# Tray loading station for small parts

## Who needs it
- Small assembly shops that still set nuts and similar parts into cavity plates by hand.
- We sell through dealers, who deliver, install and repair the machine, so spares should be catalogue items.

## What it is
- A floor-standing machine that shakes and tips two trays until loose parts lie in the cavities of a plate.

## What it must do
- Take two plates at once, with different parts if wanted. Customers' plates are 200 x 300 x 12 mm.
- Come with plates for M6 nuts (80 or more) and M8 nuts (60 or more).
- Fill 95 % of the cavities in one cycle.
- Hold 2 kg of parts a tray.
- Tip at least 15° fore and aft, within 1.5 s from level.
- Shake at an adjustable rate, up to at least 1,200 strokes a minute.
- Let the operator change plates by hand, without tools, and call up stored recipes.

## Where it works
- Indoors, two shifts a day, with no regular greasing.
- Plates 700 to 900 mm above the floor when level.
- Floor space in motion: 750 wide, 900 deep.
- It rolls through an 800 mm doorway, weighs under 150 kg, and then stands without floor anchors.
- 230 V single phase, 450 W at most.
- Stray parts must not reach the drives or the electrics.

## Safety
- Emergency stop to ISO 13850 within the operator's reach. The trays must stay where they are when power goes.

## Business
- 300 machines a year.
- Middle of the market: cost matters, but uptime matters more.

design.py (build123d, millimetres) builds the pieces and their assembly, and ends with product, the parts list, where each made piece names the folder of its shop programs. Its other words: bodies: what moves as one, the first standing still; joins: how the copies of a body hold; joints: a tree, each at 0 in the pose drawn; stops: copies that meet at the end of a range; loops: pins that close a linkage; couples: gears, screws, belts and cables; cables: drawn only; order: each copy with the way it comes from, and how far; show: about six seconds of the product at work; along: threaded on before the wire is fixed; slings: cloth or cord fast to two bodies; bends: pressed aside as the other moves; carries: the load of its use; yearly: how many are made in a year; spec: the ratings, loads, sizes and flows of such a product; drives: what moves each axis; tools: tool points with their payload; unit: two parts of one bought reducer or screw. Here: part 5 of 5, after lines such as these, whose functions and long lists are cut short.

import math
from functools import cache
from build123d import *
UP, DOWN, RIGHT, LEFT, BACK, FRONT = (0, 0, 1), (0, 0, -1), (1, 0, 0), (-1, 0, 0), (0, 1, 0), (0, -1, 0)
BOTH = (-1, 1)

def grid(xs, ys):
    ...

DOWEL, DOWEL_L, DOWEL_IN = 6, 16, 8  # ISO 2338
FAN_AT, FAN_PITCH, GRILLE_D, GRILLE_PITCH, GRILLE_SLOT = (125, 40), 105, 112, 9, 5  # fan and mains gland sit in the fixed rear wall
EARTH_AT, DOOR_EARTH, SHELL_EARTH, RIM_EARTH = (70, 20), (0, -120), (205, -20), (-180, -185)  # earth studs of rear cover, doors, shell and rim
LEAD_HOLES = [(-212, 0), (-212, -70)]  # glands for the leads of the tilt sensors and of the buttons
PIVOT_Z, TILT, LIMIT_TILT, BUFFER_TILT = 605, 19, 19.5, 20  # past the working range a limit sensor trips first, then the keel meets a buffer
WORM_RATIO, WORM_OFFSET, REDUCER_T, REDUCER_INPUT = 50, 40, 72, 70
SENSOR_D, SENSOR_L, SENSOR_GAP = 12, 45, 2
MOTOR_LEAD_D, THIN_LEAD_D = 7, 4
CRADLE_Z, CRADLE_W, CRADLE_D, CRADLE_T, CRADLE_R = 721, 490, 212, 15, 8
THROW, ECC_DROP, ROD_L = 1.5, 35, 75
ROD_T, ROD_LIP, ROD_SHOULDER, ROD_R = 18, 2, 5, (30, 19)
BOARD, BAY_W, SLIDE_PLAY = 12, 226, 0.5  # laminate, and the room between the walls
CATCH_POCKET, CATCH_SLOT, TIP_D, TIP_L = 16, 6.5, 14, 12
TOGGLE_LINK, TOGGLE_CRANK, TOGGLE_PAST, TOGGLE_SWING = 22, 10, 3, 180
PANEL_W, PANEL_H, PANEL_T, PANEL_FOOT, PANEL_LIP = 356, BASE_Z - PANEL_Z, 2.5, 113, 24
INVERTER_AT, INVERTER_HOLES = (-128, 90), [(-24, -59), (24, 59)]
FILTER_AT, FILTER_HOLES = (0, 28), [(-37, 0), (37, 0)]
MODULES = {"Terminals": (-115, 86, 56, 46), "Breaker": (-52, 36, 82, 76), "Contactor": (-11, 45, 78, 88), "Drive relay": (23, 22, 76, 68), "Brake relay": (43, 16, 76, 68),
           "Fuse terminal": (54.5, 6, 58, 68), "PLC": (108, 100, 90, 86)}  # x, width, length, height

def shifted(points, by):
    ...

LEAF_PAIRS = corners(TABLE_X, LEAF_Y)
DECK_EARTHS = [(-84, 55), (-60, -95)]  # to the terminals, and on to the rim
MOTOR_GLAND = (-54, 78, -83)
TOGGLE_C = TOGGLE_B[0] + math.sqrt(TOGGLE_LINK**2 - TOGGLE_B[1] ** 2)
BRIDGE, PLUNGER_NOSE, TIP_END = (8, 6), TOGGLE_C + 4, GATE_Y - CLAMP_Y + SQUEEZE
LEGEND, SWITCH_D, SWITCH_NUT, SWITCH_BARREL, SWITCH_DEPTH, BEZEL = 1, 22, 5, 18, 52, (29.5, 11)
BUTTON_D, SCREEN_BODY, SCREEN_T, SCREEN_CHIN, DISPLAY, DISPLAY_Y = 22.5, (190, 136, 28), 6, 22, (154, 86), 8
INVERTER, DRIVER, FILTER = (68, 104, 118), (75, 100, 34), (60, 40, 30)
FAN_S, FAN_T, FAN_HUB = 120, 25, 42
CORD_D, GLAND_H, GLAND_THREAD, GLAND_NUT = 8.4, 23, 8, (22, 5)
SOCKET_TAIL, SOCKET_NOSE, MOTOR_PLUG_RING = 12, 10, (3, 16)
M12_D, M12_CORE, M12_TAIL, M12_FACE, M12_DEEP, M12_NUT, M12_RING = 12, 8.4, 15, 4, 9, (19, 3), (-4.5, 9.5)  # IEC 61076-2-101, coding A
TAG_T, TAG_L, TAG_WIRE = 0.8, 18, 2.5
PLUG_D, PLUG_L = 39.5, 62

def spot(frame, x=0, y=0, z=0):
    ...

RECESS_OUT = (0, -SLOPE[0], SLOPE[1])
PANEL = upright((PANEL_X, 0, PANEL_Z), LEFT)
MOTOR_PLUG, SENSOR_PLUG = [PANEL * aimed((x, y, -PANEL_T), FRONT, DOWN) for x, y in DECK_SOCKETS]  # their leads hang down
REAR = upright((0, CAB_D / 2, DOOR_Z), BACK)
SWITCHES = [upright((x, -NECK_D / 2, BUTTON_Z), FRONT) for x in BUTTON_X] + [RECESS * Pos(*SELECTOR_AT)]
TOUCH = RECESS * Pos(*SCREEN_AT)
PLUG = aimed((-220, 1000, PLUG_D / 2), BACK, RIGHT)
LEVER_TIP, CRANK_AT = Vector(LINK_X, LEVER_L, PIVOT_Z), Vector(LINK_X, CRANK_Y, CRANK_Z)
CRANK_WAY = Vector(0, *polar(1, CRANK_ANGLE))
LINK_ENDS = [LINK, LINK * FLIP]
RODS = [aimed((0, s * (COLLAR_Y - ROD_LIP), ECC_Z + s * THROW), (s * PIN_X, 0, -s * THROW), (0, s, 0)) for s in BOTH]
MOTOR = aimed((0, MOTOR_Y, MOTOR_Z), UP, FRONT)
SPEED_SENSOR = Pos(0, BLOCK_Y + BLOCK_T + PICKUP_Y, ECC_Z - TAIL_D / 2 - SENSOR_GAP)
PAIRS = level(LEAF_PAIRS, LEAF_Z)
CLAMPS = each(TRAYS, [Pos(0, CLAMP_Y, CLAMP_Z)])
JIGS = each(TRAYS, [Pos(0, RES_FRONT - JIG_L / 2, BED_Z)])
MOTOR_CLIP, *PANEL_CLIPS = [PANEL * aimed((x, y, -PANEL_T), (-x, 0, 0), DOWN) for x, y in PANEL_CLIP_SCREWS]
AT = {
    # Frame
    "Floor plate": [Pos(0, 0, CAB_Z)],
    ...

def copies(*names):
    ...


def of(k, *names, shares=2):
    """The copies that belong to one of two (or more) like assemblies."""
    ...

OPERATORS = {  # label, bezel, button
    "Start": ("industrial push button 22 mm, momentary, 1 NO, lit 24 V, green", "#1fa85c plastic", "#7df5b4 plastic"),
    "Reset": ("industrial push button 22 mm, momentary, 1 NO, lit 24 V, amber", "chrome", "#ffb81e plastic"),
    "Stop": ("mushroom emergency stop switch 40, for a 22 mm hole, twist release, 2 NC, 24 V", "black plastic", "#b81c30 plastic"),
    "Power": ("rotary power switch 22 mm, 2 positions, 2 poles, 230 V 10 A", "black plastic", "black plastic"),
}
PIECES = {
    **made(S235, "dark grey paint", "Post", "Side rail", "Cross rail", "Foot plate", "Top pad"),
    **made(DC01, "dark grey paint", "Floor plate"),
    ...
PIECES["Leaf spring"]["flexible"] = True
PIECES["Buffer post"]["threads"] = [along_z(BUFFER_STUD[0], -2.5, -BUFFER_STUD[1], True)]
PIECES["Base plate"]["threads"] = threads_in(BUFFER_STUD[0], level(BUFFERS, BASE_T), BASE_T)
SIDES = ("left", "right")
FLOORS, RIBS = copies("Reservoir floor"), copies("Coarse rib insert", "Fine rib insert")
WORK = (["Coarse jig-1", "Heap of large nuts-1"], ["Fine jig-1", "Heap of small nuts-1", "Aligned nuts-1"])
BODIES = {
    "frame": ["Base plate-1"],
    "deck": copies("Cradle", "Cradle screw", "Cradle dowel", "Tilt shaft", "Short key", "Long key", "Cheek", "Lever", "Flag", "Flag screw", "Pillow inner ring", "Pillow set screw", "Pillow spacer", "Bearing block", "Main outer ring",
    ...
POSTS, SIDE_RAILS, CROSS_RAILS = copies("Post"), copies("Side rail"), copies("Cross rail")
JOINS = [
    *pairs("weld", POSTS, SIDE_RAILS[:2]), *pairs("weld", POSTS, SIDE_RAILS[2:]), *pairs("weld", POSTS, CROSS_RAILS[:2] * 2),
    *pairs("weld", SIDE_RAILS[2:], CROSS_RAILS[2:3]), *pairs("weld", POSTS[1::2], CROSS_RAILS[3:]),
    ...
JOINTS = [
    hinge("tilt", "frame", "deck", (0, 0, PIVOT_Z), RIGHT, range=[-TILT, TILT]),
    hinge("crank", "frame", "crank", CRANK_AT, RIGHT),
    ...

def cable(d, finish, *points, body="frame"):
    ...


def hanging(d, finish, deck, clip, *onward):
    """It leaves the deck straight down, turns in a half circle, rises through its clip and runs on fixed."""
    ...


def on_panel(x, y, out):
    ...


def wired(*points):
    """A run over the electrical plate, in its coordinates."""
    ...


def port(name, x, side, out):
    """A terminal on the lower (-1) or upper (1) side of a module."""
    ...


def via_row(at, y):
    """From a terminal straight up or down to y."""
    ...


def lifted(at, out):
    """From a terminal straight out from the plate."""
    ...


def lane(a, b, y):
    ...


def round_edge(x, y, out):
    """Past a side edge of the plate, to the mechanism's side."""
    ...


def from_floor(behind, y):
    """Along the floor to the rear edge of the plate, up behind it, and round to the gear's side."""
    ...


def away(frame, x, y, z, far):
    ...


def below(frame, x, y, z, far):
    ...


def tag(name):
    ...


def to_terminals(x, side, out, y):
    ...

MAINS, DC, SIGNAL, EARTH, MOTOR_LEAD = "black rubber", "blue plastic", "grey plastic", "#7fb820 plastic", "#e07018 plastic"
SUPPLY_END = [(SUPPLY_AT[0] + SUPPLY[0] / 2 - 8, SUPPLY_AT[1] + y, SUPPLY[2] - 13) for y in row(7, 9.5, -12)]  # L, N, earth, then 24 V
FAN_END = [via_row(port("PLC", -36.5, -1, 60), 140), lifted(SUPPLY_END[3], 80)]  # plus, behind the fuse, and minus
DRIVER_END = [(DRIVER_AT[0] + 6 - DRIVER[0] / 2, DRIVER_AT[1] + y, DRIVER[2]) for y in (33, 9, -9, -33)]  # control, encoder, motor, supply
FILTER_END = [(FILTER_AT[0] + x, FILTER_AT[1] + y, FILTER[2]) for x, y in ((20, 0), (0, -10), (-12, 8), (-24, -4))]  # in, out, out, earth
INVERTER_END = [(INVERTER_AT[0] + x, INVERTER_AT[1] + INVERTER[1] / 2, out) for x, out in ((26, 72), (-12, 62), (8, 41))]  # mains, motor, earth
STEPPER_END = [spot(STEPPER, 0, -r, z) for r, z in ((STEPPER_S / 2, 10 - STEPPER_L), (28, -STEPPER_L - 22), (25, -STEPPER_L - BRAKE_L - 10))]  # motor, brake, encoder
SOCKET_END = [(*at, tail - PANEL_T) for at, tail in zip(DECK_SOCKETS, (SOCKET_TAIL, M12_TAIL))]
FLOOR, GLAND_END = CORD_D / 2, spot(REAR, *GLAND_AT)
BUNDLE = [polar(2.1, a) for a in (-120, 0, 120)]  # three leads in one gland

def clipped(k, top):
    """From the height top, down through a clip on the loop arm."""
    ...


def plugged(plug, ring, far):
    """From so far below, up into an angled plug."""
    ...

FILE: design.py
def down_to(hole, k, y, end):
    """The kth lead through a gland of the base plate, along the row y and down into a terminal."""
    at = PANEL.inverse() * Pos(*shifted(BUNDLE, hole)[k])
    return wired((at.position.X, y, at.position.Z), *via_row(end, y)[::-1])


CABLES = [
    cable(CORD_D, MAINS, spot(PLUG, z=PLUG_L), (-110, 1000, PLUG_D / 2), (20, 1085, FLOOR), (190, 1155, FLOOR), (275, 1075, FLOOR), (292, 970, FLOOR), (262, 868, FLOOR), (170, 790, FLOOR), (GLAND_END[0], 500, FLOOR),
          (GLAND_END[0], 380, FLOOR), (GLAND_END[0], 350, GLAND_END[2]), (GLAND_END[0], 218, GLAND_END[2]), on_panel(-196, 275, 33), *to_terminals(-20, 1, 33, 275)),
    cable(6, MAINS, *lane(port("Terminals", 20, 1, 20), port("Breaker", 0, 1, 20), 275)),
    cable(6, MAINS, *wired(*via_row(port("Breaker", 0, -1, 48), 149), (202, 155, 48)), *below(SWITCHES[3], -5, -18, -39, 47)[::-1]),
    cable(6, MAINS, *below(SWITCHES[3], 5, -18, -39, 77), *wired((214, 128, 55), (214, FILTER_AT[1], 55), *lifted(FILTER_END[0], 55)[::-1])),
    cable(6, MAINS, *wired(*lifted(FILTER_END[1], 66), *lifted(SUPPLY_END[0], 66)[::-1])),
    cable(6, MAINS, *wired(*lifted(FILTER_END[2], 58), port("Contactor", -1, -1, 58))),
    cable(6, MAINS, *lane(port("Contactor", -12, 1, 66), INVERTER_END[0], 273)),
    cable(4, DC, *wired(*lifted(SUPPLY_END[6], 33), *via_row(port("Fuse terminal", 0, -1, 33), 150)[::-1])),
    cable(4, DC, *lane(port("Fuse terminal", 0, 1, 35), port("PLC", -24, 1, 35), 273)),
    cable(4, DC, *wired(*lifted(SUPPLY_END[5], 40), *via_row(port("Drive relay", 0, -1, 40), SUPPLY_END[5][1])[::-1])),
    cable(4, DC, *wired(*via_row(port("Drive relay", 6, -1, 56), DRIVER_END[3][1]), *lifted(DRIVER_END[3], 56)[::-1])),
    cable(3, DC, *lane(port("Drive relay", -3, -1, 20), port("Brake relay", 0, -1, 20), 162)),
    cable(3, SIGNAL, *lane(port("PLC", -38, 1, 16), port("Brake relay", 0, 1, 16), 269)),
    cable(3, SIGNAL, *lane(port("PLC", -45, 1, 26), port("Contactor", 12, 1, 26), 272)),
    cable(3, SIGNAL, *lane(port("Contactor", 12, 1, 14), port("Drive relay", 0, 1, 14), 264)),
    cable(4, SIGNAL, *wired(port("PLC", -15.5, -1, 58), *lifted(DRIVER_END[0], 58)[::-1])),
    cable(4, SIGNAL, *wired(*via_row(port("PLC", -28, -1, 69), 132), (INVERTER_AT[0] + INVERTER[0] / 2, 132, 69))),
    cable(6, SIGNAL, *wired(*via_row(port("PLC", 40, -1, 60), 110), (196, 110, 60)), *below(TOUCH, 44, -SCREEN_BODY[1] / 2, -18, 35)[::-1]),
    cable(6, MAINS, *wired(*lifted(DRIVER_END[2], 66)), *round_edge(190, DRIVER_END[2][1], 66), (*STEPPER_END[0][:2], 215), STEPPER_END[0]),
    cable(5, SIGNAL, *wired(*lifted(DRIVER_END[1], 53)), *round_edge(186, DRIVER_END[1][1], 53), (*STEPPER_END[2][:2], 235), STEPPER_END[2]),
    cable(4, DC, *wired(*via_row(port("Brake relay", 4, -1, 38), 140)), *round_edge(186, 140, 38), (*STEPPER_END[1][:2], 255), STEPPER_END[1]),
    *[cable(3.5, SIGNAL, *away(SWITCHES[k], 5, -12, LEGEND * (k != 1) - SWITCH_DEPTH, far), (x + (-10, 8, -5)[k], -164 + far, 480), (x, y, 500 + 4 * k), *down_to(LEAD_HOLES[1], k, row_y, end))
      for k, (far, row_y, end) in enumerate(((14, 290, port("PLC", 14, 1, 36)), (21, 283, port("PLC", 6, 1, 52)), (28, 266, port("Contactor", 12, 1, 40)))) for x, y in [shifted(BUNDLE, LEAD_HOLES[1])[k]]],
    *[cable(3.5, MAINS, tail, (x, *tail[1:]), *[(x, y, 497)] * (k != 1), *down_to(LEAD_HOLES[0], k, 296 - 9 * k, port("PLC", -14 - 8 * k, 1, 68 - 4 * k)))
      for k, tail in enumerate(spot(at, z=-SENSOR_L) for at in AT["Tilt sensor"]) for x, y in [shifted(BUNDLE, LEAD_HOLES[0])[k]]],
    *[cable(2, finish, *below(REAR, FAN_AT[0] + 3 * k, FAN_AT[1] - FAN_S / 2, -FAN_T / 2, 100 + 3 * k), *wired((-185, 15 - 3 * k, 80), (40 + 4 * k, 15 - 3 * k, 80), *FAN_END[k][::-1]))
      for k, finish in enumerate(("red plastic", MAINS))],
    hanging(MOTOR_LEAD_D, MOTOR_LEAD, (spot(MOTOR, *MOTOR_GLAND), spot(MOTOR, MOTOR_GLAND[0] - 10, *MOTOR_GLAND[1:])), MOTOR_CLIP, *plugged(MOTOR_PLUG, MOTOR_PLUG_RING, 55)),
    cable(MOTOR_LEAD_D, MOTOR_LEAD, *wired(*lifted(SOCKET_END[0], 34), (-85, SOCKET_END[0][1], 34), *via_row(INVERTER_END[1], SOCKET_END[0][1])[::-1])),
    hanging(THIN_LEAD_D, MAINS, (*away(SPEED_SENSOR, 0, 0, -SENSOR_L, 25), *clipped(0, 607)), PANEL_CLIPS[0], *plugged(SENSOR_PLUG, M12_RING, 20)),
    cable(THIN_LEAD_D, MAINS, *wired(*lifted(SOCKET_END[1], 30), (-70, 302, 22), *via_row(port("PLC", -5, 1, 22), 302)[::-1])),
    cable(3, EARTH, *tag("panel"), *to_terminals(28, -1, 10, 160)),
    cable(3, EARTH, *wired(*lifted(FILTER_END[3], 44), (-81, FILTER_END[3][1], 44)), *to_terminals(34, -1, 32, 165)),
    cable(3, EARTH, *wired(*lifted(SUPPLY_END[2], 40)), *to_terminals(40, -1, 40, SUPPLY_END[2][1])),
    cable(3, EARTH, *wired(INVERTER_END[2], port("Terminals", -5, -1, INVERTER_END[2][2]))),
    cable(3, EARTH, *tag("base"), *to_terminals(38, 1, 36, 262)),
    hanging(THIN_LEAD_D, EARTH, (*tag("deck"), (*tag("deck")[1][:2], 632), *clipped(1, 632)), PANEL_CLIPS[1], *wired((-160, 215, -22), (-190, 215, -22), (-190, 215, 30), (-190, 170, 30)), *to_terminals(-38, -1, 30, 170)),
    cable(3, EARTH, tag("cradle")[0], (DECK_EARTHS[1][0], RIM_EARTH[1], CRADLE_Z - TAG_WIRE), (DECK_EARTHS[1][0], *tag("rim")[0][1:]), tag("rim")[0], body="deck"),
    cable(3, EARTH, *tag("shell"), on_panel(-200, 164, 30), *to_terminals(-30, -1, 30, 164)),
    cable(3, EARTH, *tag("cover"), (60, 225, 170), (150, 190, 150), (150, 120, 150), (0, 120, 150), *from_floor(30, 157), *to_terminals(-22, -1, 30, 157)),
    cable(3, EARTH, *tag("door 1"), (-275, -120, 160), (-275, -120, 290), on_panel(-70, 162, 90), *to_terminals(20, -1, 38, 162)),
    cable(3, EARTH, *tag("door 2"), (235, 100, 150), (235, -100, 140), (0, -100, 140), (0, 105, 140), *from_floor(20, 150), *to_terminals(-14, -1, 30, 150)),
]


def put(names, way=UP, travel=60, **more):
    return {"put": [c for name in ([names] if isinstance(names, str) else names) for c in (copies(name) if name in AT else [name])], "from": list(way), "travel": travel, **more}


def via(names, *moves):
    return {"put": put(names)["put"], "path": [list(move) for move in moves]}


def group(name, *steps):
    return {"group": name, "steps": list(steps)}


def axial(name, way=1, travel=60, only=None):
    """Each copy comes in along its own z; those that share a direction go in one step."""
    steps = {}
    for copy, at in zip(copies(name), AT[name]):
        if only is None or copy in only:
            steps.setdefault(tuple(round(way * v, 4) + 0.0 for v in at.z_axis.direction), []).append(copy)
    return [put(batch, direction, travel) for direction, batch in steps.items()]


def tray_steps(k, side):
    way = (0, 2 * k - 1, 0)
    return [
        group(f"{side} rod", put(of(k, "Connecting rod")), put(of(k, "Big end inner ring", "Big end outer ring"), way), put(of(k, "Small end sleeve", "Small end bush"), way), put(of(k, "Big end circlip"), way)),
        group(f"{side} lug", put(of(k, "Table lug")), put(of(k, "Lug dowel"))),
        group(f"{side} block", put(of(k, "Bearing block")), put(of(k, "Main inner ring", "Main outer ring"), (0, -way[1], 0))),
        group(f"{side} reservoir", put(FLOORS[k]), put(of(k, "Reservoir side")), put(of(k, "Reservoir floor screw"), DOWN), put(of(k, "Reservoir back"), BACK), put(of(k, "Reservoir back screw"), BACK)),
        group(f"{side} gate", put(of(k, "Gate floor")), put(of(k, "Gate side")), put(of(k, "Gate floor screw"), DOWN), put(of(k, "Gate front"), FRONT), put(of(k, "Gate front screw"), FRONT), put(of(k, "Catch block"), FRONT),
              put(of(k, "Catch screw"), BACK, 120)),
        group(f"{side} clamp", put(of(k, "Clamp body", "Clamp plunger", "Clamp handle", "Clamp grip", "Clamp link")), put(of(k, "Spindle nut"), BACK), put(of(k, "Clamp tip"), BACK)),
        group(f"{side} tray", put(of(k, "Tray base")), put(of(k, "Tray wall")), put(of(k, "Runner"), UP, 80), put(of(k, "Wall screw"), DOWN), put(of(k, "Guide strip")), put(of(k, "Guide screw"), DOWN),
              put(of(k, "Clamp pad"), UP, 80), put(of(k, "Pad screw"), UP, 80), put(f"@{side} clamp", UP, 130), put(of(k, "Clamp screw"), UP, 80)),
    ]


def leaf_pair(n):
    """Post and bar lie on a gauge while the leaves are clamped, so that all four pairs stand equally high."""
    own = [copy for k in (n, n + 4) for copy in of(k, "Leaf clamp", "Leaf screw", shares=8)] + of(n, "Leaf spring", shares=4)
    return group(f"leaves {n + 1}", put(f"Leaf post-{n + 1}"), put(f"Leaf bar-{n + 1}"), *[step for name in ("Leaf spring", "Leaf clamp", "Leaf screw") for step in axial(name, 1, 30, own)])


def by_far_door(names, drop):
    """To the back of the electrical plate, under the tilt gear."""
    return via(names, (30, 0, 0), (0, 0, -drop), (500, 0, 0))


def switch_steps(name, way):
    """The head goes in from outside; nut and contacts come down through the neck, or in by the touch panel's cut-out."""
    out = [(0, 20, 0), (0, 0, 200)] if way == FRONT else [TOUCH.position - SWITCHES[3].position, Vector(RECESS_OUT) * 90, (0, -100, 0)]
    return [put([f"{name} bezel", f"{name} button"], way, 45), *[via(f"{name} {part}", Vector(way) * -far, *out) for part, far in (("nut", 30), ("contacts", 20))]]


def earthing(k):
    return [step for name in ("Earth stud", "Stud earth tag", "Stud nut") for step in axial(name, 1, 30, [f"{name}-{k + 1}"])]


# Frame, cabinet, doors and rim are painted once they are welded. The bellows lies collapsed on the neck while the deck is set on its dowels, bolted and pinned in plain view, and is drawn up once the tables are on;
# the belt is hooked over the upper pulley's flange before it slides on to the motor's; both are listed as straight moves
# The rod screws are tightened at mid stroke, with the shaft's flat upward and the lugs resting on their ears; a table's screws then draw its lug up clear of the cradle.
ORDER = [
    group("electrics", put("Electrical plate"), *axial("Electrical plate nut", 1, 30), put(copies("Lead clip nut")[2:], LEFT, 30), put("DIN rail", LEFT), put("DIN rail screw", LEFT), put(list(MODULES), LEFT),
          put(["Power supply", "Inverter", "Stepper driver", "Mains filter"], LEFT, 130), put("Supply screw", RIGHT), put("Unit screw", LEFT, 140), put("Earth tag-1", LEFT, 130), put("Earth screw-1", LEFT, 140),
          put(["Motor socket", "Sensor socket"], RIGHT), put(["Motor socket nut", "Sensor socket nut"], LEFT, 130)),
    group("link", put("Link rod"), *axial("Jam nut"), *[put(of(k, "Rod end", "Rod end ball"), end.z_axis.direction) for k, end in enumerate(LINK_ENDS)]),
    *[group(name.lower(), put(name), put(f"Link washer-{n}", LEFT)) for n, name in enumerate(("Lever", "Crank"), 1)],
    group("tilt gear", put("Reducer bracket"), put(["Reducer case", "Worm wheel", "Worm"], RIGHT), put("Reducer screw", LEFT), put("Crank stop", LEFT), put("Crank key", CRANK_WAY, 80), put("@crank", LEFT),
          *axial("Pinch screw", 1, 100, ["Pinch screw-4"]), put(["Tilt motor", "Tilt rotor", "Tilt brake", "Tilt encoder"], FRONT), put("Tilt motor screw", FRONT, 180), put("@link", LEFT), put("Link screw-2", LEFT)),
    group("sensors", put("Sensor plate"), put("Tilt sensor", LEFT), put(copies("Tilt sensor nut")[:3], LEFT), put(copies("Tilt sensor nut")[3:], RIGHT)),
    group("left stand", put("Stand-1"), put("@sensors", RIGHT), put("Sensor plate screw", RIGHT)),
    group("base", put("Base plate"), put("Edge guard", RIGHT, 30), put("Lead gland"), put("Stand dowel"), put("Bracket dowel", DOWN),
          put(["@left stand", "Stand-2"]), put("Stand screw", UP, 130), put("Pillow dowel"), put("Buffer post", UP, 130), put(["Buffer stud", "Buffer"]),
          put("@tilt gear", DOWN, 200), put("Bracket screw", UP, 160), put("Base earth tag", DOWN, 160), put("Base earth screw", DOWN, 160)),
    group("flange", put("Neck flange"), put("Lower bellows nut", DOWN)),
    group("deck flange", put("Deck flange"), *axial("Upper bellows nut", 1, 30)),
    group("cabinet", put("Shell"), *axial("Door nut", 1, 30), *axial("Cover nut", 1, 30), put("Recess panel", BACK), put("Recess side", BACK, 90), put("Shoulder"), put("Neck"), put("@flange"), *earthing(0)),
    *[group(f"door {n}", put(door), *earthing(n)) for n, door in enumerate(copies("Door"), 1)],
    group("cover", put("Rear cover"), put("Cover earth screw", BACK), put("Earth tag-2", FRONT), put("Cover earth nut", FRONT)),
    *[step for k, side in enumerate(SIDES) for step in tray_steps(k, side)],
    group("eccentric unit", put("Eccentric shaft"), *[put(name, (0, 2 * k - 1, 0), 130) for k, side in enumerate(SIDES) for name in (f"@{side} rod", of(k, "Big end washer"), of(k, "Shaft sleeve"), f"@{side} block", of(k, "Shaft nut"))],
          put("Pulley key", UP, 90), put("Shaft pulley", FRONT), *axial("Pulley set screw", 1, 120, ["Pulley set screw-1"]), put("Sensor bracket", DOWN), put("Sensor bracket screw", BACK),
          put("Speed sensor nut-1", BACK), put("Speed sensor", DOWN), put("Speed sensor nut-2", DOWN)),
    group("motor", put(["Shake motor", "Motor cowl", "Shake rotor"]), put("Motor pulley", FRONT), *axial("Pulley set screw", 1, 120, ["Pulley set screw-2"]), put("Motor plate", FRONT), put("Shake motor screw", FRONT)),
    *[leaf_pair(n) for n in range(len(PAIRS))],
    group("loop arm", put("Loop arm"), put(copies("Lead clip nut")[:2], LEFT, 30), put(of(0, "Thin lead clip", "Thin lead liner"), RIGHT, 30), put(copies("Lead clip screw")[:2], RIGHT, 30)),
    group("trunnion", put("Tilt shaft"), put(["Short key", "Long key"], BACK), put("@lever", RIGHT, 110), *axial("Pinch screw", 1, 100, ["Pinch screw-3"]), put("Cheek-2", RIGHT, 110), put("Cheek-1", LEFT, 110), put("Flag", LEFT, 80), put("Flag screw", LEFT, 80),
          put("@loop arm", BACK, 130), via("Loop arm screw", (30, 0, 0), (0, 0, 130)), *axial("Pillow spacer", 1, 80),
          *[put(of(k, "Pillow block", "Pillow outer ring", "Pillow inner ring"), (2 * k - 1, 0, 0)) for k in range(2)], *axial("Pillow set screw", 1, 160)),
    group("deck", put("Cradle"), put("Cradle dowel", DOWN), put(copies("Earth tag")[2:], DOWN), put(copies("Earth screw")[1:], DOWN), put("@eccentric unit", DOWN, 110), put("@trunnion", DOWN, 190), put("Cradle screw"),
          *axial("Pinch screw", 1, 200, copies("Pinch screw")[:2]), put([f"@{side} lug" for side in SIDES], UP, 110), *axial("Rod washer", 1, 200), *axial("Rod screw", 1, 200),
          put("@motor", DOWN, 330), put("Motor plate washer", FRONT, 100), put("Motor plate screw", FRONT, 120), put("Belt", FRONT, 100),
          *[via(f"@leaves {n}", (0, 0, -DOWEL_IN - 1), (0, math.copysign(90, y), 0)) for n, (x, y) in enumerate(LEAF_PAIRS, 1)], put("Leaf post screw"),
          put("Hanger spacer", DOWN, 360), put("@deck flange", DOWN, 360), put("Hanger screw", UP, 80), put("Hanger nut", DOWN, 360), put("Standoff")),
    *[group(f"clip {n}", put(clip), put(f"Clip screw-{n}", -Vector(RECESS_OUT))) for n, clip in enumerate(copies("Touch panel clip"), 1)],
    group("rim", put("Rim skirt"), put("Rim lid"), put("Trough", BACK), put("Gusset", DOWN), *earthing(3), put("Lid seal")),
    put("Floor plate"), put(SIDE_RAILS[:2]), put(POSTS), put(CROSS_RAILS[:2], UP, 350), put(SIDE_RAILS[2:]), put(CROSS_RAILS[2:]), put("Foot plate", DOWN), put("Top pad"), put("Rivet nut", UP, 30),
    put(["Castor plate", "Castor fork", "Castor wheel"], DOWN), put("Castor screw", DOWN, 90), put("Foot nut", DOWN, 80), put("Foot", DOWN, 120),
    put("@electrics", UP, 400, turn={"at": spot(PANEL, -PANEL_W / 2), "axis": list(UP), "angle": 90}), via("Electrical plate screw", (0, 0, 20), (-60, 0, 0)), put("@base", UP, 200), put("Base screw", UP, 160), put("Plate head screw", UP, 200),
    put("@cabinet", UP, 560), put("Shoulder plate screw", UP, 170),
    via(["Fan", "Fan rotor"], (0, -10, 0), (220, 0, 0), (0, 100, 0)), put("Fan screw", BACK), via("Fan nut", (0, -15, 0), (220, 0, 0), (0, 100, 0)), put("Cable gland", BACK), via("Gland nut", (0, -15, 0), (300, 0, 0), (0, 100, 0)),
    put(["Start legend", "Stop guard"], FRONT, 100), put("Power legend", RECESS_OUT, 45), *[step for name in OPERATORS for step in switch_steps(name, RECESS_OUT if name == "Power" else FRONT)],
    via(["Touch panel", "Display"], Vector(RECESS_OUT) * 31, (0, -100, 0)),
    *[via(f"@clip {n}", (s * 15, 0, 0), (0, far, 0), (480, 0, 0)) for n, (s, far) in enumerate(grid(BOTH, (100, 70)), 1)],
    put("Bellows", UP, 100), put("Bellows strip", UP, 200), put("Lower bellows screw", UP, 200),
    put("@deck", UP, 340), put("Pillow screw", UP, 200), put("Link screw-1", LEFT, 380),
    *[by_far_door([f"{name} plug", f"{name} plug ring"], 180) for name in ("Motor", "Sensor")],
    by_far_door(["Motor lead clip", "Motor lead liner", *of(1, "Thin lead clip", "Thin lead liner")], 50), by_far_door(copies("Lead clip screw")[2:], 50),
    put("@rim", UP, 80), put("Lid screw"), put("Table"), put("Lug screw"), put("Table screw"), *axial("Upper bellows screw"),
    put("Tray dowel"), put([f"@{side} tray" for side in SIDES], UP, 80), put("Tray screw", UP, 90),
    put([f"@{side} reservoir" for side in SIDES]), put("Reservoir screw", UP, 90), put(RIBS, UP, 90), put([f"@{side} gate" for side in SIDES], UP, 90), put(["Coarse jig", "Fine jig"], UP, 90),
    put(["Heap of large nuts", "Heap of small nuts", "Aligned nuts"], UP, 90), put("@door 1", LEFT), put("@door 2", RIGHT), *axial("Door screw"), put("@cover", BACK, 100), put("Cover screw", BACK, 100), put("Mains plug"),
]

product = {
    "name": "Twin-tray parts aligner",
    "yearly": 300,
    "pieces": PIECES,
    "bodies": BODIES,
    "joins": JOINS,
    "joints": JOINTS,
    "loops": [{"between": ["link", "deck"], "at": list(LEVER_TIP), "axis": list(RIGHT)},
              *[loop for k, side in enumerate(SIDES) for loop in ({"between": [f"{side} rod", f"{side} tray"], "at": spot(RODS[k], ROD_L, 0, ROD_T / 2), "axis": list(BACK)},
                                                                  {"between": [f"{side} toggle", f"{side} plunger"], "at": spot(CLAMPS[k], y=TOGGLE_C), "axis": list(RIGHT)},
                                                                  {"between": [f"{side} gate", f"{side} plunger"], "type": "slot", "at": spot(CLAMPS[k], y=TIP_END - TIP_L / 2), "axis": list(RIGHT), "along": list(UP)})]],
    "couples": [{"follows": "tilt rotor", "drive": "crank", "ratio": WORM_RATIO, "between": ["Worm-1", "Worm wheel-1"], "unit": True},
                {"follows": "shake rotor", "drive": "shake", "between": ["Motor pulley-1", "Shaft pulley-1"], "belt": "Belt-1"}],
    "stops": [{"joint": f"{side} clamp", "at": at, "between": of(k, "Clamp handle", "Clamp body")} for k, side in enumerate(SIDES) for at in (0, TOGGLE_SWING)],
    "bends": [[leaf, other] for k, leaf in enumerate(copies("Leaf spring")) for other in (copies("Leaf bar")[k // 2], of(1, "Leaf clamp")[k])],
    "slings": [["Bellows-1", "frame", "deck"]],
    # Tilt: the motor's 1.2 N m give the crank 36 N m at stall, under the reducer's 40, and the link multiplies this by 2.24 at the least. The driver is set to 0.75 N m, which is 145 N at the level trays' fronts,
    # and trips on a following error. The motor drives the crank, but the rating is listed at the deck
    # Shake: 180 W at 1350 rpm, through a 1:1 belt.
    "drives": [{"joint": "tilt", "by": ["Tilt motor-1", "Tilt rotor-1"], "rated": 50, "peak": 80, "speed": 15, "brake": True},
               {"joint": "shake", "by": ["Shake motor-1", "Shake rotor-1"], "rated": 1.27, "peak": 2.5, "speed": 8100}],
    "tools": [{"on": WORK[k][0], "at": spot(JIGS[k], z=BOARD), "payload_kg": 2} for k in range(2)],
    "carries": [{"on": [WORK[k][0]], "newtons": 20} for k in range(2)],
    "cables": CABLES,
    "order": ORDER,
    "show": [{"move": {"tilt": TILT, "shake": 1440}, "seconds": 1.3}, {"move": {"shake": 2520}, "seconds": 0.7, "steady": True}, {"move": {"tilt": -TILT, "shake": 4680}, "seconds": 2},
             {"move": {"tilt": 0, "shake": 5760}, "seconds": 1.2}, {"move": {"left clamp": TOGGLE_SWING, "right clamp": TOGGLE_SWING}, "seconds": 0.8}, {"move": {"left clamp": 0, "right clamp": 0}, "seconds": 0.8}],
    "spec": {"grams": 115000, "volts": 230, "watts": 450},
}
